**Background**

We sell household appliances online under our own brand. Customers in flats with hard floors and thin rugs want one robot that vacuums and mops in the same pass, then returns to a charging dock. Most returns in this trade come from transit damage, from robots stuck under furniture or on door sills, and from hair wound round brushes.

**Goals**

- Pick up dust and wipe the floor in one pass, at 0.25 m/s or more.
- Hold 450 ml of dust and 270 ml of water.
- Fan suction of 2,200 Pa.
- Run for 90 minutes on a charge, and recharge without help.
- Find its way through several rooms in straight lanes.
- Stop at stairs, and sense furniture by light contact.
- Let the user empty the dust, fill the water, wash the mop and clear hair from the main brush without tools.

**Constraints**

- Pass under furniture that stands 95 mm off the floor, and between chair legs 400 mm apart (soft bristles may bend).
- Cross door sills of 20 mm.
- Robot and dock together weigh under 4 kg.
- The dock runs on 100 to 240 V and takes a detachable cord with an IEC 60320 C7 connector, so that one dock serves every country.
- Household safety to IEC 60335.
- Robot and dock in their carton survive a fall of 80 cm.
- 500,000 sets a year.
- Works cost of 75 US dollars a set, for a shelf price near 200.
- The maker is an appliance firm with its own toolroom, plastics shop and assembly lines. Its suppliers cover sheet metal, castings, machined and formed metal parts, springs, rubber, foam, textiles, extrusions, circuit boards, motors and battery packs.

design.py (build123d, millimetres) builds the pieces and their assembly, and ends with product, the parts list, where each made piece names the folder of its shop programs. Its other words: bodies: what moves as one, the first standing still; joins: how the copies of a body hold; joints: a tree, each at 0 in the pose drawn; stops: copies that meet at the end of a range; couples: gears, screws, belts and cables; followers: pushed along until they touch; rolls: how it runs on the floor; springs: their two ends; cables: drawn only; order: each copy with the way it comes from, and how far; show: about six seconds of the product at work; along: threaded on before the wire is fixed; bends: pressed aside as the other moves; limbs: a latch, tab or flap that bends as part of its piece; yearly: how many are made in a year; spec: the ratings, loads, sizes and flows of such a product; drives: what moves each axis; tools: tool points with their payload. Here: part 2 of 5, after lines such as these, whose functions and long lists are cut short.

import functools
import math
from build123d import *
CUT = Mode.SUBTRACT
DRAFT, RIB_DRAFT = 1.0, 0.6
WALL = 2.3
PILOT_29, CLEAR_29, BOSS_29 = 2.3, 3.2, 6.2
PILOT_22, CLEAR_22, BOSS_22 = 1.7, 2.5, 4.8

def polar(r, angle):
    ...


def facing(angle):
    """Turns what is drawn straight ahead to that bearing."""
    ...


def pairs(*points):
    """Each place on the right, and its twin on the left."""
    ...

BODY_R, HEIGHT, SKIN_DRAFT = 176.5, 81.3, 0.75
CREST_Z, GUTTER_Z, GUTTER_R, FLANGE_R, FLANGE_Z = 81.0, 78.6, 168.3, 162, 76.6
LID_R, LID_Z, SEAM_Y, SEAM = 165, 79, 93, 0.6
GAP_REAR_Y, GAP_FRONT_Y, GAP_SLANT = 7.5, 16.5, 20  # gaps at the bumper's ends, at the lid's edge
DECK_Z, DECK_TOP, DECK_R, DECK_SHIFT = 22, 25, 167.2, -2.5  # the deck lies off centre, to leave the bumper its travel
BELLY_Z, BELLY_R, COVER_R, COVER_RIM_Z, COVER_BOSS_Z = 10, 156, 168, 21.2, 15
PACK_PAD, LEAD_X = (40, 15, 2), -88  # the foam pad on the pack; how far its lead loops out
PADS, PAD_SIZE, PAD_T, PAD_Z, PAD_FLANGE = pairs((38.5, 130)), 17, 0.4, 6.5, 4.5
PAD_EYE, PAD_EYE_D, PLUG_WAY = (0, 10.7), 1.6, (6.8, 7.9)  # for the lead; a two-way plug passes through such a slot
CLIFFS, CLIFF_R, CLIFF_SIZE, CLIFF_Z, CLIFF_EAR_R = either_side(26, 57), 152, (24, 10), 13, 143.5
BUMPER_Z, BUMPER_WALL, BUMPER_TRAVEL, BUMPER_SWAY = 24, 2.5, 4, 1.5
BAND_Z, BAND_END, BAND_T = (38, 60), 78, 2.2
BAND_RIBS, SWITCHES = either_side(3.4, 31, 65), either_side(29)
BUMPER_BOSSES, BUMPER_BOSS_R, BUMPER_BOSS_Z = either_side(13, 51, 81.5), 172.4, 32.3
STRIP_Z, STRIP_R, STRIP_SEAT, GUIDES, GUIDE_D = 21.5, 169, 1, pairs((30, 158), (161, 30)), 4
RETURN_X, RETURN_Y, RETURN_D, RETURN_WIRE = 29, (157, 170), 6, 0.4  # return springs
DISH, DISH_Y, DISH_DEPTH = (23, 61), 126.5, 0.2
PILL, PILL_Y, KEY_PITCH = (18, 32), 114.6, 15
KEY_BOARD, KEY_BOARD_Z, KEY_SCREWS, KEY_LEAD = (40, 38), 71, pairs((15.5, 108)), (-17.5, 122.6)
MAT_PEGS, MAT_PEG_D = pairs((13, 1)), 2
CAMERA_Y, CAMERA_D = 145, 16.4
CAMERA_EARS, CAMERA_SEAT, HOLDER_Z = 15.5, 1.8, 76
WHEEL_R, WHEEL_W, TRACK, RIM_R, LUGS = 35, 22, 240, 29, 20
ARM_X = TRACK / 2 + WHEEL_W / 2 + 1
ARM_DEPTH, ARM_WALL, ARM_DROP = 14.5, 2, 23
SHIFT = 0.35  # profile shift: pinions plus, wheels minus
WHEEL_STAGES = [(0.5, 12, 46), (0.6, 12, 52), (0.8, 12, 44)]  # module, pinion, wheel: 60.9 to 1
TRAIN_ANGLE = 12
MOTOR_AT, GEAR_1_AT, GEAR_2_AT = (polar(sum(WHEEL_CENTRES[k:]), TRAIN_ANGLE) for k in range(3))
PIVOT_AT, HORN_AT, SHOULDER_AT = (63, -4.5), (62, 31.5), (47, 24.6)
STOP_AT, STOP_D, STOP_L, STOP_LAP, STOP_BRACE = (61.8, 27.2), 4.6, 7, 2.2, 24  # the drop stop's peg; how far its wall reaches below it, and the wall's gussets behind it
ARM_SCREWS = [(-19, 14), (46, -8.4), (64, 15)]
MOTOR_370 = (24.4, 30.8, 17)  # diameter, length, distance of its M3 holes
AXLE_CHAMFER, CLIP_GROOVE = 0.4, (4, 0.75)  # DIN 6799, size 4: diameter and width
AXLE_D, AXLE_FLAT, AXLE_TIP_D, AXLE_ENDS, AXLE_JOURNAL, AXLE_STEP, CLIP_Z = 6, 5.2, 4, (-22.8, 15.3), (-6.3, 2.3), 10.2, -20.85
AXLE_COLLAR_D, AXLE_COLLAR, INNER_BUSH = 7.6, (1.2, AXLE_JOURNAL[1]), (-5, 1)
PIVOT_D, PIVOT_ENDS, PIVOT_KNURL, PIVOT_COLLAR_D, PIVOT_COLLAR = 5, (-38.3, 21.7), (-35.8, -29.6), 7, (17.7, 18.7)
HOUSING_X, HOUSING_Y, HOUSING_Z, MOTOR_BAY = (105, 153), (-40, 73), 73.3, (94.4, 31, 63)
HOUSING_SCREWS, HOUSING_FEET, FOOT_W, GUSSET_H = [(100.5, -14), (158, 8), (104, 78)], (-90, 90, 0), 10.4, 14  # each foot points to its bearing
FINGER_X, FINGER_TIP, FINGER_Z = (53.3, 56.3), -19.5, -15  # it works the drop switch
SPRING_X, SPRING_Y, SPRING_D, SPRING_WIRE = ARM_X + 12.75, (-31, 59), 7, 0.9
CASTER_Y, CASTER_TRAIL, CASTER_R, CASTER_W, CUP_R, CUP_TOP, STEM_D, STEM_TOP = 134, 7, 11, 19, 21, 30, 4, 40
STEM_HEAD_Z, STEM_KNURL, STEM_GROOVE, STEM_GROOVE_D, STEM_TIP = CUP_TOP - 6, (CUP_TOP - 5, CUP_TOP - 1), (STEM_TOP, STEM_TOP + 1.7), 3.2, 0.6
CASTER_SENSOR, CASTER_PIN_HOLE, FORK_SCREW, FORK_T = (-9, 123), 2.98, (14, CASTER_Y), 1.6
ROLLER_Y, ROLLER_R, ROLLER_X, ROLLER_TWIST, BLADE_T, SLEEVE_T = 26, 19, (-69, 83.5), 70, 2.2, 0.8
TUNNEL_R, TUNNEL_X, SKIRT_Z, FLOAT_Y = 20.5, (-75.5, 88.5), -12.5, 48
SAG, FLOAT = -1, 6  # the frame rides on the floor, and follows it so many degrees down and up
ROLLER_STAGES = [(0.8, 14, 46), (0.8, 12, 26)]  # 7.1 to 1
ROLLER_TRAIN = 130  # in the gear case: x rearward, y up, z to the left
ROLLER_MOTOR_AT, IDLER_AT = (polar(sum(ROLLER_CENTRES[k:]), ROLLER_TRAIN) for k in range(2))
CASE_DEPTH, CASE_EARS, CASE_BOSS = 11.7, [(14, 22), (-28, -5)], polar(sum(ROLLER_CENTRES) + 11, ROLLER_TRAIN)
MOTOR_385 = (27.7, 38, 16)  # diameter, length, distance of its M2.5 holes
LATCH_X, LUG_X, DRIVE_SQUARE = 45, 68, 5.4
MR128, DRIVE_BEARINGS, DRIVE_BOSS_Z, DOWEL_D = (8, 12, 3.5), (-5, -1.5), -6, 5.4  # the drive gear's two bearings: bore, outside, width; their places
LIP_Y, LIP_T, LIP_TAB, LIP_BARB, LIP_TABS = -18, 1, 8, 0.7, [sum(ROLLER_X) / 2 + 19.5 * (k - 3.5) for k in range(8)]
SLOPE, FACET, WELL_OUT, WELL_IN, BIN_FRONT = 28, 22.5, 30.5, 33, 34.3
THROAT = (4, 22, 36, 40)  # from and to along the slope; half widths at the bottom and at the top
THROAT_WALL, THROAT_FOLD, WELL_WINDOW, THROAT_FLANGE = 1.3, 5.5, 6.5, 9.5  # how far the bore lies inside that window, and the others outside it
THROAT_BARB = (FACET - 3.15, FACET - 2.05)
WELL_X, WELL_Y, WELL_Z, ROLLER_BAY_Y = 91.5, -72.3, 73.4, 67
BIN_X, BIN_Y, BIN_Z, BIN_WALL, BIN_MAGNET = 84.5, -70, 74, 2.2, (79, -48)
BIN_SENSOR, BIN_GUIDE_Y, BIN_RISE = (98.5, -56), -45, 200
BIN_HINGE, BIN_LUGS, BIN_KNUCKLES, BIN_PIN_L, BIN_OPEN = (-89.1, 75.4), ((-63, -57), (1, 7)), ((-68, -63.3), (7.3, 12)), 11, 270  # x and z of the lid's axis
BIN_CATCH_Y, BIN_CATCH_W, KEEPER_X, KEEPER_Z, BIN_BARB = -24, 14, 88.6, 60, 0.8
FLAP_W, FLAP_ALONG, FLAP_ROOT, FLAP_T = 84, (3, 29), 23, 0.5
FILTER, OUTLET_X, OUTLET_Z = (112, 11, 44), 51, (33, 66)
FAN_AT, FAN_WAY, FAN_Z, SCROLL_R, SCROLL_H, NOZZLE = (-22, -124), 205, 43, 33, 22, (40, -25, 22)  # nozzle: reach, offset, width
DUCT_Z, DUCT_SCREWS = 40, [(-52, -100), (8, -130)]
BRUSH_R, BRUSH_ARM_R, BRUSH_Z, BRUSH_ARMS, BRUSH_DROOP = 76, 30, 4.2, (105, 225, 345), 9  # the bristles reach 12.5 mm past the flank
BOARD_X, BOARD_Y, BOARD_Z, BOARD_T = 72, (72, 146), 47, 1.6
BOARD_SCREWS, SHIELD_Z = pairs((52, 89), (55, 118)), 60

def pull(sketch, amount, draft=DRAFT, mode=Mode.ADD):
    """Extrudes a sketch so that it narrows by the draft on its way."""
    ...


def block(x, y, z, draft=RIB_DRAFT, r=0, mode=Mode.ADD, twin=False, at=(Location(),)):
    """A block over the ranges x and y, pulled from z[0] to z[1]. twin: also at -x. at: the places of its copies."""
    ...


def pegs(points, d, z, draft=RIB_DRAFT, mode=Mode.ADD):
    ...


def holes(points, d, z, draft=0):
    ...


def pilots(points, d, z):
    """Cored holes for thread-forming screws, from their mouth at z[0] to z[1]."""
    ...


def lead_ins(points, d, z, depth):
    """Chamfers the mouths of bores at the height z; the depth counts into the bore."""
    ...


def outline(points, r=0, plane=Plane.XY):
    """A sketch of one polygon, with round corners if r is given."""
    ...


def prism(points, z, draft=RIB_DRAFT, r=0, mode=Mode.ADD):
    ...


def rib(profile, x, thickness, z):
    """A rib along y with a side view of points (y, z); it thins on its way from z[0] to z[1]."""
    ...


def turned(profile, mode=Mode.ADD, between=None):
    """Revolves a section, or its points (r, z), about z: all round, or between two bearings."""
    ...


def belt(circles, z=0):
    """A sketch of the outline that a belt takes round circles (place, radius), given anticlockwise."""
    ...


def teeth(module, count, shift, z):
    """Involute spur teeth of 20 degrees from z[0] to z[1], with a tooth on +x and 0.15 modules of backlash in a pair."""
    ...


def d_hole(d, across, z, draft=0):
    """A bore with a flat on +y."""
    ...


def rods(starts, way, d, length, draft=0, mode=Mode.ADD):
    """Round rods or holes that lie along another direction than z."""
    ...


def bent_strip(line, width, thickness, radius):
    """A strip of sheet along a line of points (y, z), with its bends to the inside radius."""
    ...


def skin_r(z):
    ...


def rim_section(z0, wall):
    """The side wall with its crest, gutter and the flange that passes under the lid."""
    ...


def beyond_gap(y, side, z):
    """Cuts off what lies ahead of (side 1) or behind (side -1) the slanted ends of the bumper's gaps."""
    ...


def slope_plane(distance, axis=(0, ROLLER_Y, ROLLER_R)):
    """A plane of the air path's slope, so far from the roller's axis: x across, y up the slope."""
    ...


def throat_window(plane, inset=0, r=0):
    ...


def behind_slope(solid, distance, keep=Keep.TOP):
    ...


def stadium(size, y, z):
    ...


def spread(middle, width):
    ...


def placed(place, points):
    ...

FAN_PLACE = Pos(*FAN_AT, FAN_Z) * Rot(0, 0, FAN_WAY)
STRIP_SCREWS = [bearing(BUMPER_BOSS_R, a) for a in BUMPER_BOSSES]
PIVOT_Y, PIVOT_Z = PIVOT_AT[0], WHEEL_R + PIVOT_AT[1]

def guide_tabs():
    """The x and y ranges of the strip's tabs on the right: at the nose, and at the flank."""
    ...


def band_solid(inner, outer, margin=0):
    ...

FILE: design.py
def make_bumper():
    inside = lambda z: skin_r(z) - BUMPER_WALL
    with BuildPart() as bumper:
        turned(rim_section(BUMPER_Z, BUMPER_WALL), between=(-95, 95))
        # Ribs carry the lower belt across the window and back the band; two of them press the switches
        ribs = block(spread(0, 2.8), (171.4, 175), (CREST_Z - 2, BUMPER_Z + 1), 0.55, at=[facing(a) for a in BAND_RIBS])
        add(band_solid(BUMPER_WALL + 0.1, -1) - (ribs - band_solid(BAND_T, -1, -1.5)), mode=CUT)
        # Bosses for the strip and seats for the return springs, with the crest filled in over them
        pegs(STRIP_SCREWS, BOSS_22, (BUMPER_BOSS_Z, BUMPER_Z))
        block(spread(0, BOSS_22 - 0.1), (BUMPER_BOSS_R, 175), (BUMPER_BOSS_Z, BUMPER_Z), at=[facing(a) for a in BUMPER_BOSSES])
        pilots(STRIP_SCREWS, PILOT_22, (BUMPER_Z, BUMPER_BOSS_Z - 2))
        for amount in (3, -3):
            block(spread(RETURN_X, RETURN_D + 0.6), (RETURN_Y[1], RETURN_Y[1] + 2.6), (BUMPER_BOSS_Z, BUMPER_BOSS_Z + amount), 0, twin=True)
        rods([(x, RETURN_Y[1], BUMPER_BOSS_Z) for x in (RETURN_X, -RETURN_X)], (0, -1, 0), RETURN_D - 1.4, 3, 5)
        for start, end in lifter_arcs():
            turned([(GUTTER_R + 0.5, FLANGE_Z), (inside(FLANGE_Z) + 0.5, FLANGE_Z - 0.2), (inside(FLANGE_Z) + 0.5, CREST_Z - 1.8), (GUTTER_R + 3, CREST_Z - 1.8)], between=(start, end))
        beyond_gap(GAP_FRONT_Y, -1, (BUMPER_Z, HEIGHT))
    return bumper.part

def lifter_arcs():
    """The bearings between which the mould's lifters form the bumper's inside."""
    right = [(7.5, BUMPER_BOSSES[0] + 2), (BUMPER_BOSSES[2] - 3, BUMPER_BOSSES[2] + 5), (BUMPER_BOSSES[4] - 8, 90)]
    return right + [(-b, -a) for a, b in right]


def make_window_band():
    """Black to the eye, clear to the infrared sensors behind it."""
    with BuildPart() as band:
        add(band_solid(BAND_T - 0.03, 0, 0.15))
    return band.part


def make_bumper_strip():
    """Screwed under the bumper. Its diamond windows ride on the chassis' pegs: they centre it, and let it go back, sideways and askew."""
    z = (STRIP_Z, BUMPER_Z)
    with BuildPart() as strip:
        turned([(STRIP_R, STRIP_Z), (BODY_R - 1, STRIP_Z), (BODY_R - 0.1, STRIP_Z + 1), (BODY_R - 0.1, BUMPER_Z), (STRIP_R, BUMPER_Z)], between=(-95, 95))
        beyond_gap(GAP_FRONT_Y, -1, z)
        for x, y in guide_tabs():
            block(x, y, z, 0, r=1.5, twin=True)
        corners = ((0, 0), (BUMPER_SWAY, BUMPER_TRAVEL / 2), (0, BUMPER_TRAVEL), (-BUMPER_SWAY, BUMPER_TRAVEL / 2))
        for x, y in GUIDES:
            pull(belt([((x + u, y + v), GUIDE_D / 2 + 0.03) for u, v in corners], STRIP_Z), z[1] - z[0], 0, CUT)
        holes(STRIP_SCREWS, CLEAR_22, z)
        holes(STRIP_SCREWS, 4.5, (STRIP_Z, STRIP_Z + STRIP_SEAT))
    return strip.part


def make_key_pill():
    """One cap over both keys, power and dock; its origin is the middle of its flange's underside."""
    with BuildPart() as pill:
        pull(stadium((PILL[0] + 2.6, PILL[1] + 2.6), 0, 0), 1.3, 0)
        pull(stadium((PILL[0] - 0.5, PILL[1] - 0.5), 0, 1.3), WALL - DISH_DEPTH)
        fillet(pill.edges().group_by(Axis.Z)[-1], 0.4)
        pull(stadium((PILL[0] - 3.5, PILL[1] - 3.5), 0, 0), 1.8, mode=CUT)
    return pill.part


def make_key_mat():
    """A silicone drumskin: two studs hold the pill up, and under each a plunger stands just clear of its switch."""
    flange = LID_Z - 1.3 - KEY_BOARD_Z - BOARD_T
    skin, keys = (flange - 1.9, flange - 0.9), [(0, KEY_PITCH / 2), (0, -KEY_PITCH / 2)]
    with BuildPart() as mat:
        pull(stadium((PILL[0] + 6, PILL[1] + 4), 0, 0), skin[1], 3)
        pull(stadium((PILL[0] + 3.6, PILL[1] + 1.6), 0, 0), skin[0], 3, CUT)
        pegs(keys, 4, (skin[0], 1.8), 3)
        pegs(keys, 5, (skin[1], flange + 1.95), 3)
        pegs(MAT_PEGS, 4.2, (0, 1.2), 3)
        pegs(MAT_PEGS, MAT_PEG_D + 0.1, (0, -BOARD_T - 0.6), 0)
    return mat.part


def make_camera_holder():
    """Diamond plate with two screw ears, a round turret above and the camera module's socket below."""
    ears, top = pairs((CAMERA_EARS, 0)), HEIGHT - DISH_DEPTH - 0.5 - HOLDER_Z
    with BuildPart() as holder:
        pull(belt([(ears[0], 4.1), ((0, 0), 12), (ears[1], 4.1), ((0, 0), 12)]), -2, 0)
        pegs(ears, 7.6, (-2, -3.5))
        holes(ears, BOSS_22 + 0.3, (0, -CAMERA_SEAT))
        pegs([(0, 0)], CAMERA_D - 0.1, (0, top))
        block(spread(0, 12), spread(0, 12), (-2, -5), 0, r=1)
        block(spread(0, 8.6), spread(0, 8.6), (-5, -2), 0, mode=CUT)
        holes([(0, 0)], 7.6, (-2, top), RIB_DRAFT)
        block(spread(0, 10.1), spread(0, 10.1), (top - 1.5, top), 0, r=1, mode=CUT)
        holes(ears, CLEAR_22, (-4, 0))
    return holder.part


def make_lens_piece():
    with BuildPart() as lens:
        block(spread(0, 10), spread(0, 10), (0, 1.5), 0, r=1)
        turned([(2.2, 1.5), (4.6, 1.5), (4.4, 1.9), (3.4, 1.9)])
        holes([(0, 0)], 4.4, (0, 2))
    return lens.part


def make_camera_ring():
    with BuildPart() as ring:
        pegs([(0, 0)], CAMERA_D, (0, 0.5), 0)
        holes([(0, 0)], 11.4, (0, 0.5))
    return ring.part


def board_outline(inset=0):
    x, (rear, front) = BOARD_X - inset, (BOARD_Y[0] + inset, BOARD_Y[1] - inset)
    right = [(x, rear), (x, front - 22), (x - 28, front)]
    return right + [(-x, y) for x, y in right[::-1]]


def make_main_board():
    with BuildPart() as board:
        prism(board_outline(), (0, BOARD_T), 0)
        holes(BOARD_SCREWS, CLEAR_29, (0, BOARD_T))
    return board.part


def make_key_board():
    """Two switches and their lamps."""
    with BuildPart() as board:
        block(spread(0, KEY_BOARD[0]), spread(0, KEY_BOARD[1]), (0, BOARD_T), 0)
        holes([(x, y - PILL_Y) for x, y in KEY_SCREWS], CLEAR_22, (0, BOARD_T))
        holes(MAT_PEGS, MAT_PEG_D, (0, BOARD_T))
    return board.part


def make_board_shield():
    """Keeps drips and dust off the main board and leaves its sockets free."""
    seat = BOARD_Z + BOARD_T
    right = [(61.5, 82), (61.5, 124), (46, 135.5)]
    with BuildPart() as shield:
        plan = outline(right + [(-x, y) for x, y in right[::-1]], 4, Plane.XY.offset(seat + 3))
        pull(plan, SHIELD_Z - seat - 3, 2)
        pull(offset(plan, -1.2, mode=Mode.PRIVATE), SHIELD_Z - seat - 4.2, 2, CUT)
        pegs(BOARD_SCREWS, 9.4, (SHIELD_Z - 1.2, seat), 2)
        holes(BOARD_SCREWS, 7.2, (SHIELD_Z, seat + 1.5), 2)
        holes(BOARD_SCREWS, CLEAR_29, (seat, seat + 2))
        block(spread(0, 2), (98, 120), (SHIELD_Z - 1.2, SHIELD_Z), 0, mode=CUT, at=[Pos(6 * k, 0) for k in range(-4, 5)])
    return shield.part


def make_battery_pad():
    """Foam that keeps the pack from rattling."""
    with BuildPart() as pad:
        block(spread(0, PACK_PAD[0]), spread(0, PACK_PAD[1]), (0, PACK_PAD[2]), 0, r=2)
    return pad.part


def make_cliff_housing():
    """A dark cup with one window for the emitter and one for the receiver."""
    x, y = spread(0, CLIFF_SIZE[0]), spread(0, CLIFF_SIZE[1])
    ear, height = (0, CLIFF_EAR_R - CLIFF_R), DECK_Z - CLIFF_Z
    with BuildPart() as cup:
        block(x, y, (0, -height), r=2)
        block(spread(0, 7), (ear[1] - 3, y[0] + 1), (0, -2), 0, r=1)
        block(spread(0, CLIFF_SIZE[0] - 2.8), spread(0, CLIFF_SIZE[1] - 2.8), (0, 1.3 - height), r=0.8, mode=CUT)
        block((1, 9), spread(0, 5), (-height, 2 - height), 0, r=1, mode=CUT, twin=True)
        holes([ear], CLEAR_22, (-2, 0))
    return cup.part


def pad_line():
    """The middle of the charging pad's strip as points (y, z)."""
    web, high = (PAD_SIZE - PAD_T) / 2, BELLY_Z + WALL - PAD_Z + PAD_T / 2
    front = [(web, PAD_T / 2), (web, high), (PAD_SIZE / 2 + PAD_FLANGE, high)]
    return [(-y, z) for y, z in front[::-1]] + front


def make_charging_pad():
    """A top hat whose flanges are trapped between the chassis' post and the bottom cover; the lead is soldered to one."""
    with BuildPart() as pad:
        bent_strip(pad_line(), PAD_SIZE, PAD_T, PAD_T)
        holes([PAD_EYE], PAD_EYE_D, (0, 6))
    return pad.part


# Wheel modules and caster

def arm_outline(inset, z):
    return belt([((0, 0), 20.9 - inset), (PIVOT_AT, 5.2 - inset), (MOTOR_AT, 14 - inset), (SHOULDER_AT, 2.7 - inset), (ARM_SCREWS[0], 4.4 - inset)], z)


def motor_holes(at, way, spacing):
    return placed(Pos(*at) * Rot(0, 0, way + 90), pairs((spacing / 2, 0)))


@functools.cache
def make_right_gear_arm():
    """The swinging gear case: motor and wheel on its inner face, the spring's horn at its rim, the stop peg on a rib over its pivot and the drop switch's finger under it."""
    (back, front), (x, y) = FINGER_X, PIVOT_AT
    with BuildPart() as arm:
        pull(arm_outline(0, ARM_DEPTH), -ARM_DEPTH, RIB_DRAFT)
        prism([(HORN_AT[0] - 3, 21), (HORN_AT[0] + 5, 15), (HORN_AT[0] + 3, HORN_AT[1] + 3.5), (HORN_AT[0] - 3, HORN_AT[1] + 3.5)], (ARM_DEPTH, ARM_DEPTH - 3.5), r=1)
        block(spread(STOP_AT[0], STOP_D + 0.6), (MOTOR_AT[1], STOP_AT[1] + STOP_D / 2 + 0.4), (ARM_DEPTH, 0), r=2)
        prism([(back, FINGER_TIP), (front, FINGER_TIP), (front, y - 4.5), (x - 3, y - 2), (x - 4, y + 1), (back, y - 2.5)], (ARM_DEPTH, FINGER_Z), 0.55)
        pull(arm_outline(1.8, ARM_DEPTH), ARM_WALL - ARM_DEPTH, RIB_DRAFT, CUT)
        holes([HORN_AT], 2.4, (0, ARM_DEPTH))
        pegs([(0, 0)], 13.4, (0, -6))
        pegs([GEAR_2_AT], 7, (0, -3))
        pegs([GEAR_1_AT], 5, (ARM_WALL, 4.7))
        pegs([STOP_AT], STOP_D, (0, -STOP_L))
        pegs([PIVOT_AT], 10, (0, MOTOR_BAY[0] + 2.6 - ARM_X), 0.55)
        pegs([PIVOT_AT], 9.6, (ARM_WALL, ARM_DEPTH))
        pegs(ARM_SCREWS, 5.6, (ARM_WALL, ARM_DEPTH))
        pilots(ARM_SCREWS, PILOT_22 + 0.1, (ARM_DEPTH, ARM_WALL + 1))
        holes([PIVOT_AT], 6.8, (ARM_DEPTH, -29), 0.55)
        holes([PIVOT_AT], PIVOT_D - 0.02, (-36, -29))
        holes([(0, 0)], 8.96, (INNER_BUSH[0], ARM_WALL))
        holes([(0, 0)], AXLE_D + 0.8, (-6, INNER_BUSH[0]))
        holes([GEAR_2_AT], 2.97, (-2, ARM_WALL))
        holes([GEAR_1_AT], 1.98, (ARM_WALL, 5))
        holes([MOTOR_AT], 6.6, (0, ARM_WALL))
        holes(motor_holes(MOTOR_AT, TRAIN_ANGLE, MOTOR_370[2]), 3.2, (0, ARM_WALL))
        for place, d, z, depth in ((PIVOT_AT, PIVOT_D - 0.02, -29, -0.4), ((0, 0), 8.96, ARM_WALL, -0.5), (GEAR_2_AT, 2.97, ARM_WALL, -0.3),
                                   (GEAR_1_AT, 1.98, 4.7, -0.3), (MOTOR_AT, 6.6, 0, 0.4)):
            lead_ins([place], d, z, depth)
    return arm.part


def make_left_gear_arm():
    return mirror(make_right_gear_arm(), Plane.XZ)


@functools.cache
def make_right_arm_cover():
    """Its lip laps into the case and keeps the grease in."""
    top = ARM_DEPTH + ARM_WALL
    with BuildPart() as cover:
        pull(arm_outline(1.95, ARM_DEPTH), -0.7, 0)
        pull(arm_outline(2.65, ARM_DEPTH), -0.7, 0, CUT)
        holes(ARM_SCREWS, 6.4, (ARM_DEPTH - 1, ARM_DEPTH))
        holes([PIVOT_AT], 10.4, (ARM_DEPTH - 1, ARM_DEPTH))
        pull(arm_outline(0, ARM_DEPTH), ARM_WALL, 0)
        pegs([(0, 0)], 11, (ARM_DEPTH, AXLE_STEP + 0.3))
        pegs([GEAR_1_AT, GEAR_2_AT], 5.4, (ARM_DEPTH, ARM_DEPTH - 0.4), 0)
        pegs([(0, 0), GEAR_1_AT, GEAR_2_AT], 8, (top, top + 1), 20)
        pegs([PIVOT_AT], 8.6, (top, PIVOT_COLLAR[0]))
        holes([(0, 0)], 6.96, (AXLE_STEP, AXLE_ENDS[1] + 0.2))
        holes([GEAR_1_AT], 2.1, (ARM_DEPTH - 1, 16.2))
        holes([GEAR_2_AT], 3.1, (ARM_DEPTH - 1, 16.2))
        holes([PIVOT_AT], PIVOT_D + 0.15, (ARM_DEPTH, top + 3))
        holes(ARM_SCREWS, CLEAR_22, (ARM_DEPTH, top))
        for place, d, z, depth in (((0, 0), 6.96, AXLE_STEP + 0.3, 0.5), (GEAR_1_AT, 2.1, ARM_DEPTH - 0.4, 0.5), (GEAR_2_AT, 3.1, ARM_DEPTH - 0.4, 0.5),
                                   (PIVOT_AT, PIVOT_D + 0.15, PIVOT_COLLAR[0], -0.3)):
            lead_ins([place], d, z, depth)
    return cover.part


def make_left_arm_cover():
    return mirror(make_right_arm_cover(), Plane.XZ)


EYE_Z = WHEEL_R + HORN_AT[1]


def pivot_slots():
    return [block((x - 1, x + 3), spread(PIVOT_Y, 5.3), (DECK_TOP, PIVOT_Z + 2.6), mode=Mode.PRIVATE) for x in (MOTOR_BAY[0], HOUSING_X[1] - 2)]


def housing_windows():
    """Open from above: over the spring's eye, over the stop ribs, and for the motor's lead."""
    (rear, front), (bay_x, _, bay_z) = HOUSING_Y, MOTOR_BAY
    return [block(x, y, z, -RIB_DRAFT, mode=Mode.PRIVATE) for x, y, z in (
        (spread(SPRING_X, 9), (rear - 1, SPRING_Y[0] + 1), (EYE_Z + 1, HOUSING_Z)), (spread(SPRING_X, 8.3), (-12, 8), (EYE_Z - 6, HOUSING_Z)),
        ((bay_x + 2.4, bay_x + 9.5), (front - 8, front + 1), (42, bay_z)))]


def housing_foot():
    """A screw's tab between two gussets; it points along y, away from the wall."""
    tab = DECK_TOP + 3
    with BuildPart() as foot:
        block(spread(0, FOOT_W), (-6.2, 3.6), (DECK_TOP, tab), 0, r=0.8)
        for x in spread(0, FOOT_W - 1.9):
            rib([(-6, tab), (2.8, tab), (-4.4, tab + GUSSET_H), (-6, tab + GUSSET_H)], x, 1.7, (tab, tab + GUSSET_H))
    return foot.part


@functools.cache
def make_right_wheel_housing():
    """Covers wheel and motor, holds the arm's pivot pin down on the deck, anchors the spring and carries both stops."""
    (inner, outer), (rear, front), (bay_x, bay_y, bay_z) = HOUSING_X, HOUSING_Y, MOTOR_BAY
    roof, eye = HOUSING_Z - 2, spread(EYE_Z, 2)
    dropped = Vector(*PIVOT_AT) + (Vector(*STOP_AT) - Vector(*PIVOT_AT)).rotate(Axis.Z, ARM_DROP)
    seats = [(y, WHEEL_R + (arm_outline(0, 0) & Pos(y, 0) * Rectangle(3, 80)).bounding_box().max.Y) for y in (-8, 4)]
    with BuildPart() as housing:
        for inset, mode in ((0, Mode.ADD), (2, CUT)):
            with BuildSketch(Plane.XY.offset(DECK_TOP)) as plan:
                Polygon((inner + inset, rear + inset), (outer - inset, rear + inset), (outer - inset, front - inset), (inner + inset, front - inset), align=None)
                fillet(plan.vertices().sort_by_distance((outer, front, 0))[0], 6 - inset)
                fillet(plan.vertices().group_by(Axis.Y)[0], 4 - inset)
            pull(plan.sketch, HOUSING_Z - inset - DECK_TOP, RIB_DRAFT, mode)
            block((bay_x + inset, inner + 8), (bay_y + inset, front - inset), (DECK_TOP, bay_z - inset), mode=mode)
            if not inset:
                add([Pos(*screw) * facing(way) * housing_foot() for screw, way in zip(HOUSING_SCREWS, HOUSING_FEET)])
        holes(HOUSING_SCREWS, CLEAR_29, (DECK_TOP, DECK_TOP + 3))
        add(pivot_slots(), mode=CUT)
        # Stops: two ribs over the axle carry the robot at ride height, and a gusseted wall over the motor meets the arm's peg at full drop
        for y, seat in seats:
            block((ARM_X + ARM_DEPTH - 2, outer - 1), spread(y, 3.3), (roof + 1, seat))
        face, edge = dropped.X - STOP_D / 2, WHEEL_R + dropped.Y - STOP_LAP
        block((inner + 1.5, ARM_X - 0.6), (face - 1.8, face), (edge, roof), -RIB_DRAFT)
        for x in (ARM_X - 2, ARM_X - STOP_L - 1):
            rib([(face - 1, edge + 0.5), (face - 1, roof + 1), (face - STOP_BRACE, roof + 1), (face - STOP_BRACE, roof), (face - 2.5, edge + 0.5)], x, 1.6, (roof + 1, edge))
        # The spring's eye, and the slot in the roof through which it is hooked on
        block(spread(SPRING_X, 8), (rear + 1.5, SPRING_Y[0]), eye, 0)
        holes([(SPRING_X, SPRING_Y[0] - 3)], 2.4, eye)
        block(spread(SPRING_X, 8.6), (SPRING_Y[0], SPRING_Y[1] + 6), (roof - 1, HOUSING_Z), 0, mode=CUT)
        add(housing_windows(), mode=CUT)
    return housing.part


def make_left_wheel_housing():
    return mirror(make_right_wheel_housing(), Plane.YZ)


def make_wheel_pinion():
    """It is pressed on until the shaft meets the floor of its bore."""
    with BuildPart() as pinion:
        teeth(*WHEEL_STAGES[0][:2], SHIFT, (4, 9))
        pegs([(0, 0)], 4.4, (9, 10.5), 0)
        holes([(0, 0)], 1.98, (4, 9.5))
        lead_ins([(0, 0)], 1.98, 4, 0.3)
    return pinion.part


def make_first_gear():
    with BuildPart() as gear:
        teeth(*WHEEL_STAGES[0][::2], -SHIFT, (5, 8.5))
        teeth(*WHEEL_STAGES[1][:2], SHIFT, (8.5, 13.8))
        turned([(4.8, 7), (9.2, 7), (9.3, 8.5), (4.7, 8.5)], CUT)
        holes([(0, 0)], 2.15, (5, 14))
        lead_ins([(0, 0)], 2.15, 5, 0.3)
    return gear.part


def make_second_gear():
    with BuildPart() as gear:
        teeth(*WHEEL_STAGES[1][::2], -SHIFT, (9.5, 13.5))
        teeth(*WHEEL_STAGES[2][:2], SHIFT, (2.3, 9.5))
        turned([(3.9, 11.5), (12.6, 11.5), (12.7, 13.5), (3.8, 13.5)], CUT)
        pegs([(0, 0)], 5.4, (13.5, 13.8), 0)
        holes([(0, 0)], 3.15, (2, 14))
        lead_ins([(0, 0)], 3.15, 2.3, 0.3)
    return gear.part


def make_axle_gear():
    with BuildPart() as gear:
        teeth(*WHEEL_STAGES[2][::2], -SHIFT, (2.8, 8.8))
        pegs([(0, 0)], 11, (AXLE_JOURNAL[1], AXLE_STEP), 0)
        turned([(5.7, 7), (13.9, 7), (14, 8.8), (5.6, 8.8)], CUT)
        turned([(5.6, 2.8), (14, 2.8), (13.9, 4.6), (5.7, 4.6)], CUT)
        d_hole(AXLE_D - 0.04, AXLE_FLAT - 0.04, (2, 11))
        d_hole(AXLE_D + 0.6, AXLE_FLAT + 0.6, (AXLE_JOURNAL[1], AXLE_JOURNAL[1] + 0.5), 45)
    return gear.part


def make_axle():
    """Flats for the hub and the gear, and a groove for a DIN 6799 clip of size 4. Its collar and its step lie between the two bushes, and hold it both ways."""
    (start, end), r, tip, c = AXLE_ENDS, AXLE_D / 2, AXLE_TIP_D / 2, AXLE_CHAMFER
    neck, flank = CLIP_GROOVE[0] / 2, CLIP_Z + CLIP_GROOVE[1]
    with BuildPart() as axle:
        turned([(0, start), (r - c, start), (r, start + c), (r, CLIP_Z), (neck, CLIP_Z), (neck, flank), (r, flank), (r, AXLE_STEP - c), (r - c, AXLE_STEP),
                (tip, AXLE_STEP), (tip, end - c), (tip - c, end), (0, end)])
        pegs([(0, 0)], AXLE_COLLAR_D, AXLE_COLLAR, 0)
        for z in ((start, AXLE_JOURNAL[0]), (AXLE_JOURNAL[1], AXLE_STEP)):
            block((-r, r), (AXLE_FLAT - r, r + 1), z, 0, mode=CUT)
    return axle.part


def make_pivot_pin():
    with BuildPart() as pin:
        pegs([(0, 0)], PIVOT_D, PIVOT_ENDS, 0)
        chamfer(pin.edges().filter_by(GeomType.CIRCLE), PIVOT_D / 10)
        pegs([(0, 0)], PIVOT_COLLAR_D, PIVOT_COLLAR, 0)
    return pin.part


WHEEL_Z = (TRACK / 2 - WHEEL_W / 2 - ARM_X, TRACK / 2 + WHEEL_W / 2 - ARM_X)
HUB_LAND = spread(TRACK / 2 - ARM_X, 5.5)


def hub_drum():
    return pegs([(0, 0)], 2 * RIM_R, WHEEL_Z[::-1], mode=Mode.PRIVATE)


def make_wheel_hub():
    """Pressed on the axle's flat. Its bore is parallel under the middle of the tread, and opens so little toward both ends that it grips over 10 mm."""
    face, seat = WHEEL_Z[0], CLIP_Z + 0.8
    with BuildPart() as hub:
        add(hub_drum())
        holes([(0, 0)], 2 * RIM_R - 4.4, (WHEEL_Z[1], face + 2.2), RIB_DRAFT)
        pegs([(0, 0)], 27.4, (face + 2.2, seat + 2))
        pegs([(0, 0)], 11.4, (seat + 2, AXLE_JOURNAL[0]))
        block((5, RIM_R - 1.5), spread(0, 1.8), (face + 2.2, AXLE_JOURNAL[0] - 1), at=[Rot(0, 0, 60 * k) for k in range(6)])
        holes([(0, 0)], 23, (face, seat), DRAFT)
        for z, draft in ((HUB_LAND, 0), ((HUB_LAND[0], face), -0.55), ((HUB_LAND[1], 0), -0.55)):
            d_hole(AXLE_D - 0.05, AXLE_FLAT - 0.05, z, draft)
        d_hole(AXLE_D + 0.6, AXLE_FLAT + 0.6, (AXLE_JOURNAL[0], AXLE_JOURNAL[0] - 0.5), 45)
    return hub.part


def make_tyre():
    """Two rows of staggered lugs, moulded over the hub."""
    middle, tread = sum(WHEEL_Z) / 2, WHEEL_R - 2.5
    with BuildPart() as tyre:
        for edge, stagger in zip(WHEEL_Z, (0, 180 / LUGS)):
            with BuildSketch(Plane.XY.offset(middle)) as row:
                Circle(tread)
                with PolarLocations(tread, LUGS, stagger):
                    Rectangle(8, 5.6)
                Circle(WHEEL_R, mode=Mode.INTERSECT)
            pull(row.sketch, edge - middle, RIB_DRAFT)
        add(hub_drum(), mode=CUT)
    return tyre.part


def make_caster_cup():
    rim, crown = CASTER_R + 3, CUP_TOP - 4
    with BuildPart() as cup:
        for inset, mode in ((0, Mode.ADD), (2, CUT)):
            with BuildSketch(Plane.XZ) as section:
                Polygon((0, rim), (CUP_R - inset, rim), (CUP_R - inset - 0.3, crown - inset), (0, crown - inset), align=None)
                fillet(section.vertices().sort_by_distance((CUP_R, crown, 0))[0], 6 - inset)
            turned(section.sketch, mode)
        pegs([(0, 0)], 9, (crown, CUP_TOP))
        block((CASTER_W / 2 + 0.2, CASTER_W / 2 + 3.2), (-CASTER_TRAIL - 4, -CASTER_TRAIL + 6), (crown - 1.5, CASTER_R - 3.5), twin=True)
        rods([(-CUP_R, -CASTER_TRAIL, CASTER_R)], (1, 0, 0), CASTER_PIN_HOLE, 2 * CUP_R, mode=CUT)
        holes([(0, 0)], STEM_D - 0.05, (crown - 3, CUP_TOP))
    return cup.part


def make_caster_roller():
    """A barrel, cored from both ends; a magnet in its web tells the caster sensor that it rolls."""
    half = CASTER_W / 2
    with BuildPart() as roller:
        with BuildSketch(Plane.XZ) as section:
            with BuildLine():
                ThreePointArc((CASTER_R - 2, -half), (CASTER_R, 0), (CASTER_R - 2, half))
                Polyline((CASTER_R - 2, half), (0, half), (0, -half), (CASTER_R - 2, -half))
            make_face()
        turned(section.sketch)
        for side in (1, -1):
            turned([(2.9, side * half), (7.6, side * half), (7.45, side * 1.6), (3.05, side * 1.6)], CUT)
            holes([(0, 0)], 3.2, (0, side * 5))
            holes([(0, 0)], 3.2, (side * 5, side * half), -DRAFT)
        holes([(5.25, 0)], 4.1, (-0.6, 1.6))
    return roller.part


def make_caster_stem():
    """A headed pin, with a groove for the clip's prongs, and a point that parts them."""
    head, r, neck, (low, high) = STEM_HEAD_Z, STEM_D / 2, STEM_GROOVE_D / 2, STEM_GROOVE
    with BuildPart() as stem:
        turned([(0, head - 1.3), (3.2, head - 1.3), (3.2, head), (r, head), (r, low), (neck, low), (neck, high), (r, high),
                (r, high + 1.4), (r - STEM_TIP, high + 1.4 + STEM_TIP), (0, high + 1.4 + STEM_TIP)])
    return stem.part


def make_caster_clip():
    """A fork in the stem's groove. Its prongs' edges are ramps of 45 degrees, so the caster pulls out for cleaning at 7 N, and clicks back in."""
    gap, ramp, back, screw = STEM_GROOVE_D / 2 + 0.05, 0.5, STEM_GROOVE_D / 2 + 1.9, FORK_SCREW[0]
    prong = [(gap, ramp), (gap + ramp, 0), (back, 0), (back, FORK_T), (gap + ramp, FORK_T), (gap, FORK_T - ramp)]
    with BuildPart() as clip:
        block((screw - 4, screw + 3.5), spread(0, 2 * back), (0, FORK_T), 0)
        for side in (1, -1):
            extrude(outline([(side * y, z) for y, z in prong], plane=Plane.YZ.offset(-3)), screw - 1)
        holes([(screw, 0)], CLEAR_22, (0, FORK_T))
    return clip.part


# Roller module

ROLLER_PLACE = Pos(0, ROLLER_Y, ROLLER_R)
FLANGE_Y = TUNNEL_R + 5
LATCH_Y, LATCH_LEAN, LATCH_BARB = FLANGE_Y + 0.15, 0.12, 0.95
LOCATOR_D, LOCATOR_H, LOCATOR_PLAY = 2.4, 3, 0.3  # the roller cover's pegs in the corners of the frame's mouth
SKIDS, SKID = pairs((25, 0), (62, 0)), [(TUNNEL_R + 2.3, SKIRT_Z - 2), (TUNNEL_R + 2.8, SKIRT_Z - 2), (31.5, -8.4), (31.5, -7.6), (29, -7.6), (TUNNEL_R + 2.3, SKIRT_Z + 0.5)]


def tunnel(inset, mode):
    """The roller's tunnel with the hood that gathers the dirt to the throat, or the room inside them."""
    r, (left, right) = TUNNEL_R + 2 - inset, (TUNNEL_X[0] + inset, TUNNEL_X[1] - inset)
    lean = -SKIRT_Z * math.tan(math.radians(RIB_DRAFT)) * (1 if inset else -1)
    with BuildSketch(Plane.YZ) as section:
        with BuildLine():
            ThreePointArc((r, 0), (0, r), (-r, 0))
            Polyline((-r, 0), (-r - lean, SKIRT_Z), (r + lean, SKIRT_Z), (r, 0))
        make_face()
    peak = Vector(*polar(FACET - 3, 180 - SLOPE)) + Vector(*polar(THROAT[1] + 1.5, 90 - SLOPE))
    hood = Plane.YZ * belt([((0, 0), r - 0.05), (tuple(peak)[:2], 3 - inset)])
    wide = (-40, 40)
    if inset:
        ends = block((left, right), wide, (SKIRT_Z, 45), mode=Mode.PRIVATE)
    else:
        ends = block((left - 1, right), wide, (0, 45), mode=Mode.PRIVATE) + block((left - 1, right), wide, (0, SKIRT_Z), mode=Mode.PRIVATE)
        ends = ends.split(Plane.YZ.offset(left))
    add(extrude(section.sketch, 100, both=True, mode=Mode.PRIVATE) & ends, mode=mode)
    add(extrude(hood, 100, both=True, mode=Mode.PRIVATE) & block(spread(0, 2 * (THROAT[3] + 5 - inset)), wide, (2, 45), mode=Mode.PRIVATE), mode=mode)


def end_notches():
    """For the gear case's boss and for the end cap."""
    return [block((x - 2, x + 4), spread(0, 2 * half + 0.3), (SKIRT_Z, half), mode=Mode.PRIVATE) for x, half in ((TUNNEL_X[0], 7.8), (TUNNEL_X[1] - 2, 7.1))]


def make_roller_frame():
    """Floats on two stubs; lugs at the rear stop it on the bottom cover and under the well."""
    left, right = TUNNEL_X
    lug_reach = (WELL_OUT + FLOAT_Y * math.cos(math.radians(SLOPE))) / math.cos(math.radians(SLOPE - FLOAT))
    bosses = [(-x, y) for x, y in CASE_EARS]
    with BuildPart() as frame:
        tunnel(0, Mode.ADD)
        block((left + 8, right - 2), spread(0, 2 * FLANGE_Y), (0, -2), 0)
        block(spread(LUG_X, 3), (FLOAT_Y - lug_reach, -TUNNEL_R), (0, BELLY_Z + WALL - ROLLER_R - lug_reach * math.tan(math.radians(SAG))), twin=True)
        block((left + 0.1, left + 7.5), spread(bosses[0][0], 4.6), (10, bosses[0][1] + 2.3))
        block((left + 0.1, left + 7.5), (TUNNEL_R, bosses[1][0] + 2.3), (bosses[1][1] + 2.1, bosses[1][1] - 2.1))
        for side in (1, -1):
            extrude(outline([(TUNNEL_R - 1, -3), (FLOAT_Y, -3), (FLOAT_Y, 2), (FLOAT_Y - 10, 2), (TUNNEL_R - 1, 3)], plane=Plane.YZ.offset(side * 73.7)), 1.65, both=True)
            rods([(side * 72.05, FLOAT_Y, 0)], (side, 0, 0), 5, 10)
        tunnel(2, CUT)
        extrude(throat_window(slope_plane(FACET - 2.5, (0, 0, 0))), 3, mode=CUT)
        rods([(left, -IDLER_AT[0], IDLER_AT[1])], (1, 0, 0), DOWEL_D + 0.2, 2.5, mode=CUT)
        add(end_notches(), mode=CUT)
        rods([(left, y, z) for y, z in bosses], (1, 0, 0), PILOT_22, 6.5, mode=CUT)
    return frame.part


def make_roller_cover():
    """Traps the roller. Four pegs locate it in the frame's mouth; four latches hook over the frame's flange, and their ramps let go at a pull of 25 N; skids lift it over a sill."""
    left, right = TUNNEL_X
    z = (SKIRT_Z, SKIRT_Z - 2)
    from_end, across = 2 + LOCATOR_PLAY + LOCATOR_D / 2, TUNNEL_R - LOCATOR_D / 2
    with BuildPart() as cover:
        block((left + 0.3, right), spread(0, 2 * TUNNEL_R + 7), z, 0, r=3)
        block(spread(LATCH_X, 16), spread(0, 2 * FLANGE_Y + 3.4), z, 0, r=1.5, twin=True)
        chamfer(cover.faces().sort_by(Axis.Z)[0].edges().filter_by(Axis.X).filter_by(lambda e: e.length > 40), 1)
        block((ROLLER_X[0] + 1, ROLLER_X[1] - 1), spread(0, 30), z, 0, r=2, mode=CUT)
        block(spread(0, LIP_TAB + 0.1), (LIP_Y + 0.05, LIP_Y - LIP_T - 0.05), z, 0, mode=CUT, at=[Pos(x, 0) for x in LIP_TABS])
        block((right - 2.2, right - 0.2), spread(0, 13), (SKIRT_Z, -7.1))
        pegs([(x, y) for x in (left + from_end, right - from_end) for y in (across, -across)], LOCATOR_D, (SKIRT_Z, SKIRT_Z + LOCATOR_H), 6)
        for side in (1, -1):
            y = side * LATCH_Y
            block(spread(LATCH_X, 11), (y - side * 1.6, y), z, 0, mode=CUT, twin=True)
            for x in (LATCH_X, -LATCH_X):
                latch = [(y, SKIRT_Z), (y + side * 1.5, SKIRT_Z), (y + side * 1.2, 3), (y + side * 0.3, 3),
                         (y - side * LATCH_BARB, 1), (y - side * LATCH_BARB, 0.6), (y - side * LATCH_LEAN, 0.02)]
                rib(latch, x, 10, (SKIRT_Z, 3))
        for x, _ in SKIDS:
            extrude(outline(SKID, plane=Plane.YZ.offset(x)), 1, both=True)
    return cover.part


def make_roller_lip():
    """Rubber strip that seals the mouth to the floor behind the roller; its barbed tabs are pulled through the cover. y is up."""
    edge, shoulder, neck = 0.3 - ROLLER_R, SKIRT_Z - 2, LIP_TAB / 2
    right = [(neck, shoulder), (neck, SKIRT_Z), (neck + LIP_BARB, SKIRT_Z), (neck - 0.5, SKIRT_Z + 2.2)]
    with BuildPart() as lip:
        block((ROLLER_X[0] + 1.2, ROLLER_X[1] - 1.2), (edge, shoulder), (0, LIP_T), 0)
        for x in LIP_TABS:
            prism([(x + u, y) for u, y in right] + [(x - u, y) for u, y in right[::-1]], (0, LIP_T), 0)
    return lip.part

def case_outline(inset, z):
    return belt([((0, 0), 13.4 - inset), (CASE_EARS[0], 4 - inset), (ROLLER_MOTOR_AT, 15 - inset), (CASE_EARS[1], 4 - inset)], z)


def make_roller_gear_case():
    """The drive gear's bearings stop on a shoulder and the idler's pin on the floor of a boss, which dowels the case to the frame."""
    with BuildPart() as case:
        pull(case_outline(0, CASE_DEPTH), -CASE_DEPTH, RIB_DRAFT)
        pegs([IDLER_AT], 43.4, (CASE_DEPTH, 0))
        pull(case_outline(1.7, CASE_DEPTH), 2 - CASE_DEPTH, RIB_DRAFT, CUT)
        holes([IDLER_AT], 40, (CASE_DEPTH, 2), RIB_DRAFT)
        pegs([(0, 0)], 15.2, (0, DRIVE_BOSS_Z))
        pegs([IDLER_AT], DOWEL_D, (0, -3))
        pegs([*CASE_EARS, CASE_BOSS], 5.6, (2, CASE_DEPTH))
        holes(CASE_EARS, CLEAR_22 + 0.1, (CASE_DEPTH, 0), RIB_DRAFT)
        pilots([CASE_BOSS], PILOT_22 + 0.1, (CASE_DEPTH, 2))
        holes([(0, 0)], MR128[1] - 0.03, (DRIVE_BEARINGS[0], 2))
        holes([(0, 0)], MR128[1] - 1.2, (DRIVE_BOSS_Z, 2))
        holes([IDLER_AT], 2.97, (-2, 2))
        holes([ROLLER_MOTOR_AT], 10.1, (0, 2))
        holes(motor_holes(ROLLER_MOTOR_AT, ROLLER_TRAIN, MOTOR_385[2]), 2.7, (0, 2))
        for place, d, z, depth in (((0, 0), MR128[1] - 0.03, 2, -0.4), (IDLER_AT, 2.97, 2, -0.3), (ROLLER_MOTOR_AT, 10.1, 0, 0.4)):
            lead_ins([place], d, z, depth)
    return case.part


def make_roller_case_cover():
    top = CASE_DEPTH + 1.8
    with BuildPart() as cover:
        pull(case_outline(0, CASE_DEPTH), 1.8, 0)
        pegs([IDLER_AT], 43.4, (CASE_DEPTH, top), 0)
        pegs([IDLER_AT], 8, (top, top + 1.6), 15)
        holes([IDLER_AT], 3.1, (CASE_DEPTH, 14.1))
        lead_ins([IDLER_AT], 3.1, CASE_DEPTH, 0.5)
        holes([*CASE_EARS, CASE_BOSS], CLEAR_22, (CASE_DEPTH, top))
    return cover.part


def make_roller_pinion():
    """It is pressed on until the shaft meets the floor of its bore."""
    with BuildPart() as pinion:
        teeth(*ROLLER_STAGES[0][:2], SHIFT, (7.5, 11.3))
        pegs([(0, 0)], 6, (7.5, 4.5), 0)
        holes([(0, 0)], 2.28, (4.5, 10.3))
        lead_ins([(0, 0)], 2.28, 4.5, 0.3)
    return pinion.part


def make_roller_idler():
    with BuildPart() as gear:
        teeth(*ROLLER_STAGES[0][::2], -SHIFT, (7.7, 11.1))
        teeth(*ROLLER_STAGES[1][:2], SHIFT, (2.25, 7.7))
        turned([(3.9, 9.7), (15, 9.7), (15.1, 11.1), (3.8, 11.1)], CUT)
        pegs([(0, 0)], 5.4, (11.1, 11.45), 0)
        holes([(0, 0)], 3.15, (2, 12))
        lead_ins([(0, 0)], 3.15, 2.25, 0.3)
    return gear.part


def make_roller_drive_gear():
    """Its journal is pressed into two ball bearings up to a shoulder; its square tapers, so that the roller can be tilted on and off."""
    r, neck = MR128[0] / 2 + 0.015, DRIVE_BOSS_Z - 0.3
    with BuildPart() as gear:
        teeth(*ROLLER_STAGES[1][::2], -SHIFT, (2.25, 7.3))
        turned([(0, 2.25), (4.6, 2.25), (4.6, 2), (r, 2), (r, DRIVE_BEARINGS[0]), (r - 0.4, neck), (0, neck)])
        block(spread(0, DRIVE_SQUARE), spread(0, DRIVE_SQUARE), (neck, neck - 6.7), 4, r=0.8)
        holes([(0, 0)], 13, (7.3, 4.8), DRAFT)
        holes([(0, 0)], 3.6, (4.8, neck + 1.8), DRAFT)
        holes([(0, 0)], 1.8, (neck + 1.8, neck - 4.7))
    return gear.part


ROLLER_L = ROLLER_X[1] - ROLLER_X[0]


def core_cone(clearance=0):
    return pegs([(0, 0)], 20.2 + clearance, (ROLLER_L, 0), 0.55, Mode.PRIVATE)


def make_roller_core():
    """A tube along z with the drive's square socket at its foot and at its head the seat in which a 688 bearing is bonded."""
    with BuildPart() as core:
        add(core_cone())
        holes([(0, 0)], 15.4, (ROLLER_L - 5, 2), 0.55)
        holes([(0, 0)], 16.2, (ROLLER_L, ROLLER_L - 5), 0.55)
        pegs([(0, 0)], 9.8, (2, 7))
        block(spread(0, DRIVE_SQUARE + 0.3), spread(0, DRIVE_SQUARE + 0.3), (0, 7), 1, r=0.5, mode=CUT)
    return core.part


ROW_Z = (3, ROLLER_L - 4)


def helical_row(thickness):
    """One row along the roller; it winds through the twist and lies on +x at half length."""
    start, end = ROW_Z
    root = outline([(7, -thickness / 2), (ROLLER_R - 0.05, -thickness * 0.4), (ROLLER_R - 0.05, thickness * 0.4), (7, thickness / 2)], plane=Plane.XY.offset(start))
    return Solid.extrude_linear_with_rotation(root.face().rotate(Axis.Z, -ROLLER_TWIST / 2), (0, 0, start), (0, 0, end - start), ROLLER_TWIST)


def bladed_sleeve():
    """The outside of the roller's rubber: a skin over the core, and two blades."""
    with BuildPart() as rubber:
        add(core_cone(2 * SLEEVE_T))
        pegs([(0, 0)], 2 * ROLLER_R, (ROW_Z[0] - 1, ROW_Z[1] + 1), 0, Mode.INTERSECT)
        with PolarLocations(0, 2):
            add(helical_row(BLADE_T))
    return rubber.part


def make_roller_blade():
    """Both blades grow from one sleeve, which is moulded over the core in one shot."""
    with BuildPart() as blade:
        add(bladed_sleeve())
        add(core_cone(), mode=CUT)
    return blade.part


def make_roller_cap():
    """Carries the idle bearing; its skirt keeps hair out, and its flats keep it from turning."""
    with BuildPart() as cap:
        pegs([(0, 0)], 24.6, (0, 1.7), 0)
        turned([(10.9, 0), (12.3, 0), (12.2, -3), (11, -3)])
        pegs([(0, 0)], 10.4, (0, -0.8), 0)
        pegs([(0, 0)], 8.03, (-0.8, -5.8), 0)
        block(spread(0, 13.9), spread(0, 13.9), (1.7, 4.4), 0, r=3)
        holes([(0, 0)], 10, (4.4, 1.7), DRAFT)
        holes([(0, 0)], 4.4, (1.7, -4.2), DRAFT)
    return cap.part


def throat_fold(inset, r):
    """The sections of the bellows from the frame's facet over the crest to the well; z lies square to the slope."""
    crest = [(z, inset - THROAT_FOLD, r + THROAT_FOLD - inset) for z in spread((FACET + WELL_IN) / 2, 0.8)]
    return [throat_window(Plane.XY.offset(z), *shape) for z, *shape in ((FACET, inset, r), *crest, (WELL_IN, inset, r))]


def throat_bore():
    low, high = (throat_window(Plane.XY.offset(z), THROAT_WALL, 1) for z in (FACET - 4, BIN_FRONT + 1))
    return loft([low, *throat_fold(THROAT_WALL, 1), high], ruled=True, mode=Mode.PRIVATE)


def make_throat():
    """Rubber bellows from the floating frame to the bin. Its barbed collar is buttoned into the frame's window, and its flange is the bin's inlet gasket.
    Its fold, of 40 Shore, takes the frame's 7 mm of shift with about 10 N, and draws the frame back to the floor."""
    tip, barb = (Plane.XY.offset(z) for z in THROAT_BARB)
    with BuildPart() as throat:
        pull(throat_window(Plane.XY.offset(WELL_IN), -THROAT_FLANGE, 3), BIN_FRONT - WELL_IN + 0.2, 0)
        loft([throat_window(barb, 0, 0.5), *throat_fold(0, 0.5)], ruled=True)
        loft([throat_window(tip, 0.3, 0.5), throat_window(barb, -0.6, 1.1)], ruled=True)
        add(throat_bore(), mode=CUT)
    return throat.part


def make_side_brush():
    """Hub on the gearmotor's square, with three arms that grip the tufts."""
    arms = [Rot(0, 0, a) for a in BRUSH_ARMS]
    with BuildPart() as brush:
        pegs([(0, 0)], 23, (0, 5), 12)
        block((8, BRUSH_ARM_R), spread(0, 6.4), (0, 3.8), 8, r=2.5, at=arms)
        block((16, BRUSH_ARM_R + 1), spread(0, 3), (0, 2.4), 0, mode=CUT, at=arms)
        turned([(5.4, 5), (8.6, 5), (8.6, 1.8), (5.5, 1.8)], CUT)
        block(spread(0, 5.15), spread(0, 5.15), (2.9, 5), 0, mode=CUT)
        holes([(0, 0)], 4.6, (0, 1.6))
        holes([(0, 0)], 2.2, (0, 3))
    return brush.part


# Bin and air path

def bin_rear(z, inset=0):
    return BIN_Y + inset + (BIN_Z - z) * math.tan(math.radians(DRAFT))


def bin_room(inset, z):
    return behind_slope(block(spread(0, 2 * (BIN_X - inset)), (BIN_Y + inset, 40), (BIN_Z, z), DRAFT, r=5 - inset, mode=Mode.PRIVATE), BIN_FRONT + inset)


BIN_FLOOR = DECK_TOP + BIN_WALL
BIN_LID_Z, BIN_LID_TOP = BIN_HINGE[1], BIN_HINGE[1] + BIN_WALL
BIN_RIM_Y = ROLLER_Y + ((BIN_Z - ROLLER_R) * math.sin(math.radians(SLOPE)) - BIN_FRONT) / math.cos(math.radians(SLOPE))
FILTER_SEAL_T, FILTER_RIM, BIN_SEAL_T, BIN_SEAL_W = 2, 4.5, 2, 3
FILTER_Y = bin_rear(BIN_FLOOR, BIN_WALL) + 0.7 * FILTER_SEAL_T
FILTER_PLACE = Pos(0, FILTER_Y, BIN_FLOOR) * Rot(90 + DRAFT, 0, 0)


def bin_outlet():
    with BuildSketch(Plane.XZ.offset(-BIN_Y - 4)) as outlet:
        with Locations((0, sum(OUTLET_Z) / 2)):
            RectangleRounded(2 * OUTLET_X, OUTLET_Z[1] - OUTLET_Z[0], 3)
    return pull(outlet.sketch, 6, -DRAFT, Mode.PRIVATE)


def bin_knuckle(y, root, r):
    """An eye of the bin's hinge over the range y, tied to a root of radius r at a place (x, z)."""
    side = Plane.XZ.offset(-y[1]) * belt([(BIN_HINGE, BIN_WALL), (root, r)])
    halves = [block((-100, -80), y, (BIN_LID_Z, BIN_LID_Z + reach), mode=Mode.PRIVATE) for reach in (5, -8)]
    add(extrude(side, y[1] - y[0], dir=(0, -1, 0), mode=Mode.PRIVATE) & (halves[0] + halves[1]))


def bin_pin_holes(d, ranges, mode=CUT):
    return [rods([(BIN_HINGE[0], start - 1, BIN_LID_Z)], (0, 1, 0), d, end - start + 2, mode=mode) for start, end in ranges]


def keeper_slot():
    """The lid's catch goes down through it; its outer side is the lead-in."""
    side = outline([(BIN_X + 0.05, BIN_Z), (BIN_X + 0.2, KEEPER_Z), (KEEPER_X, KEEPER_Z), (KEEPER_X + 1.2, BIN_Z)], plane=Plane.XZ.offset(-BIN_CATCH_Y))
    return extrude(side, BIN_CATCH_W, both=True, mode=Mode.PRIVATE) & block((80, 100), spread(BIN_CATCH_Y, BIN_CATCH_W + 1.2), (BIN_Z, KEEPER_Z), mode=Mode.PRIVATE)


def make_bin():
    """Holds 450 ml; the dirt comes in over the sloping front, and the air leaves through the filter at the rear. The open lid hangs against the left guide rib."""
    with BuildPart() as box:
        add(bin_room(0, DECK_TOP))
        heel = bin_rear(DECK_TOP)  # its chamfer leads it past the outlet's gasket
        extrude(outline([(heel + 1.5, DECK_TOP), (heel - 0.5, DECK_TOP + 2), (heel - 0.5, DECK_TOP)], plane=Plane.YZ), BIN_X, both=True, mode=CUT)
        block((BIN_X - 2, -BIN_HINGE[0] - BIN_WALL), spread(BIN_GUIDE_Y, 3.4), (BIN_Z, DECK_TOP), twin=True)
        # The hinge's lugs on the left and the catch's keeper on the right
        for y in BIN_LUGS:
            bin_knuckle(y, (-BIN_X - 0.2, BIN_Z - 1.3), 1.2)
        bin_pin_holes(2.2, BIN_LUGS)
        block((BIN_X - 1, KEEPER_X + 2.7), spread(BIN_CATCH_Y, BIN_CATCH_W + 5.2), (BIN_Z, KEEPER_Z), r=1)
        add(keeper_slot(), mode=CUT)
        add(bin_room(BIN_WALL, BIN_FLOOR), mode=CUT)
        extrude(throat_window(slope_plane(BIN_FRONT - 1), THROAT_WALL), BIN_WALL + 2, mode=CUT)
        add(bin_outlet(), mode=CUT)
        # Guides for the filter, and the magnet's pocket
        side, front = FILTER[0] / 2 + 0.1, FILTER_Y + FILTER[1] + 0.05
        block((side, side + 2), (bin_rear(BIN_FLOOR, 0.7), front + 1.8), (BIN_FLOOR, BIN_Z - 5), 0.55, twin=True)
        block((side - 3, side + 1), (front, front + 1.8), (BIN_FLOOR, BIN_Z - 5), 0.55, twin=True)
        pegs([BIN_MAGNET], 9, (BIN_FLOOR, BIN_FLOOR + 2.8))
        holes([BIN_MAGNET], 6.1, (DECK_TOP, DECK_TOP + 3.1))
    return box.part


def make_bin_lid():
    """Hinged on the left; a press on the tip of the catch on the right lets it go. Two finger wells lift the bin out."""
    face, barb, tip = KEEPER_X - 0.3, KEEPER_Z - 0.1, KEEPER_Z - 7
    catch = [(face - 1.5, BIN_LID_Z), (face, BIN_LID_Z), (face + 0.15, barb), (KEEPER_X + BIN_BARB, barb), (KEEPER_X + BIN_BARB, barb - 0.5), (face, barb - 3.4),
             (face - 0.05, tip), (face - 1.25, tip)]
    with BuildPart() as lid:
        block(spread(0, 2 * BIN_X + 2), (BIN_Y - 1, BIN_RIM_Y + 1), (BIN_LID_Z, BIN_LID_TOP), 0, r=3)
        block((8, 34), (-42, -14), (BIN_LID_Z, BIN_LID_Z - 9), 5, r=6, twin=True)
        block((9.7, 32.3), (-40.3, -15.7), (BIN_LID_TOP, BIN_LID_Z - 7.2), 4, r=4.5, mode=CUT, twin=True)
        # One rib holds the filter down, and two keep the lid flat on its seal
        block(spread(0, 60), spread(FILTER_Y + FILTER[1] / 2, 1.6), (BIN_LID_Z, BIN_FLOOR + FILTER[2] + 0.3))
        for y in (-48, -4):
            block(spread(0, 2 * BIN_X - 11), spread(y, 1.6), (BIN_LID_Z, BIN_LID_Z - 8))
        for y in BIN_KNUCKLES:
            bin_knuckle(y, (-BIN_X - 0.9, BIN_LID_Z + BIN_WALL / 2), BIN_WALL / 2)
        bin_pin_holes(1.98, BIN_KNUCKLES)
        block((BIN_X, face), spread(BIN_CATCH_Y, BIN_CATCH_W), (BIN_LID_Z, BIN_LID_TOP), 0)
        arm = extrude(outline(catch, plane=Plane.XZ.offset(-BIN_CATCH_Y)), BIN_CATCH_W, both=True, mode=Mode.PRIVATE)
        add(arm & block((80, 100), spread(BIN_CATCH_Y, BIN_CATCH_W), (BIN_LID_Z, tip), mode=Mode.PRIVATE))
    return lid.part


def make_bin_seal():
    """Foam frame under the lid, which the catch squeezes on the bin's rim by 30%."""
    with BuildPart() as seal:
        for inset, mode in ((0, Mode.ADD), (BIN_SEAL_W, CUT)):
            block(spread(0, 2 * (BIN_X - inset)), (BIN_Y + inset, BIN_RIM_Y - inset), (0, BIN_SEAL_T), 0, r=4 - inset, mode=mode)
    return seal.part


def make_inlet_flap():
    """Thin rubber, bonded along its top edge inside the bin's slope. Its weight and the dirt lay it over the inlet, and 100 Pa of the fan's 2200 lift it."""
    with BuildPart() as flap:
        block(spread(0, FLAP_W), FLAP_ALONG, (0, FLAP_T), 0, r=2)
    return flap.part


def make_outlet_gasket():
    """Foam frame between the bin and the grille."""
    with BuildPart() as gasket:
        with BuildSketch():
            RectangleRounded(2 * OUTLET_X + 14, OUTLET_Z[1] - OUTLET_Z[0] + 12, 4)
            RectangleRounded(2 * OUTLET_X + 1, OUTLET_Z[1] - OUTLET_Z[0], 2, mode=CUT)
        extrude(amount=4.5)
    return gasket.part


def make_filter_seal():
    """Foam frame on the filter, which the guides wedge against the bin's rear wall."""
    width, _, height = FILTER
    with BuildPart() as seal:
        block(spread(0, width), (0, height), (0, FILTER_SEAL_T), 0, r=1)
        block(spread(0, width - 2 * FILTER_RIM), (FILTER_RIM, height - FILTER_RIM), (0, FILTER_SEAL_T), 0, r=2, mode=CUT)
    return seal.part


def make_fan_duct():
    """A hood on the deck: it gathers the air behind the grille and leads it under the fan."""
    half, top = OUTLET_X + 4.7, OUTLET_Z[1] + 3
    with BuildPart() as duct:
        for inset, mode in ((0, Mode.ADD), (2, CUT)):
            block(spread(0, 2 * (half - inset)), (WELL_Y - 14 + inset, WELL_Y + 6), (DECK_TOP, top - inset), r=4 - inset, mode=mode)
            pull(belt([(FAN_AT, 23 - inset), ((FAN_AT[0], WELL_Y - 8), 23 - inset)], DECK_TOP), DUCT_Z - DECK_TOP - inset, RIB_DRAFT, mode)
            if not inset:
                for x, y in DUCT_SCREWS:
                    block((min(x - 3.5, FAN_AT[0]), max(x + 3.5, FAN_AT[0])), spread(y, 7), (DECK_TOP, DECK_TOP + 2), 0, r=1)
        block((-80, 80), (WELL_Y - 2.75, 0), (DECK_TOP, top - 2), mode=CUT)
        block((-80, 80), (WELL_Y - 0.45, 0), (top - 2, top), 0, mode=CUT)
        holes([FAN_AT], 29, (DUCT_Z - 2, DUCT_Z))
        holes(DUCT_SCREWS, CLEAR_22, (DECK_TOP, DECK_TOP + 3))
    return duct.part


def make_fan_seal():
    with BuildPart() as seal:
        pegs([(0, 0)], 42, (0, 4.5), 0)
        holes([(0, 0)], 30, (0, 4.5))
    return seal.part


EXHAUST_PLACE = FAN_PLACE * Pos(NOZZLE[0], NOZZLE[1], SCROLL_H / 2) * Plane.YZ.location
EXHAUST, EXHAUST_FLARE = (46, 32), 14


def funnel(wall):
    neck, mouth = (NOZZLE[2] - 0.5 + 2 * wall, SCROLL_H - 0.5 + 2 * wall), (EXHAUST[0] - 3.2 + 2 * wall, EXHAUST[1] - 3.2 + 2 * wall)
    with BuildPart() as body:
        for size, z in ((neck, -7), (neck, 0), (mouth, EXHAUST_FLARE), (mouth, 60)):
            with BuildSketch(Plane.XY.offset(z)):
                RectangleRounded(*size, 2 + wall)
        loft(ruled=True)
    return body.part
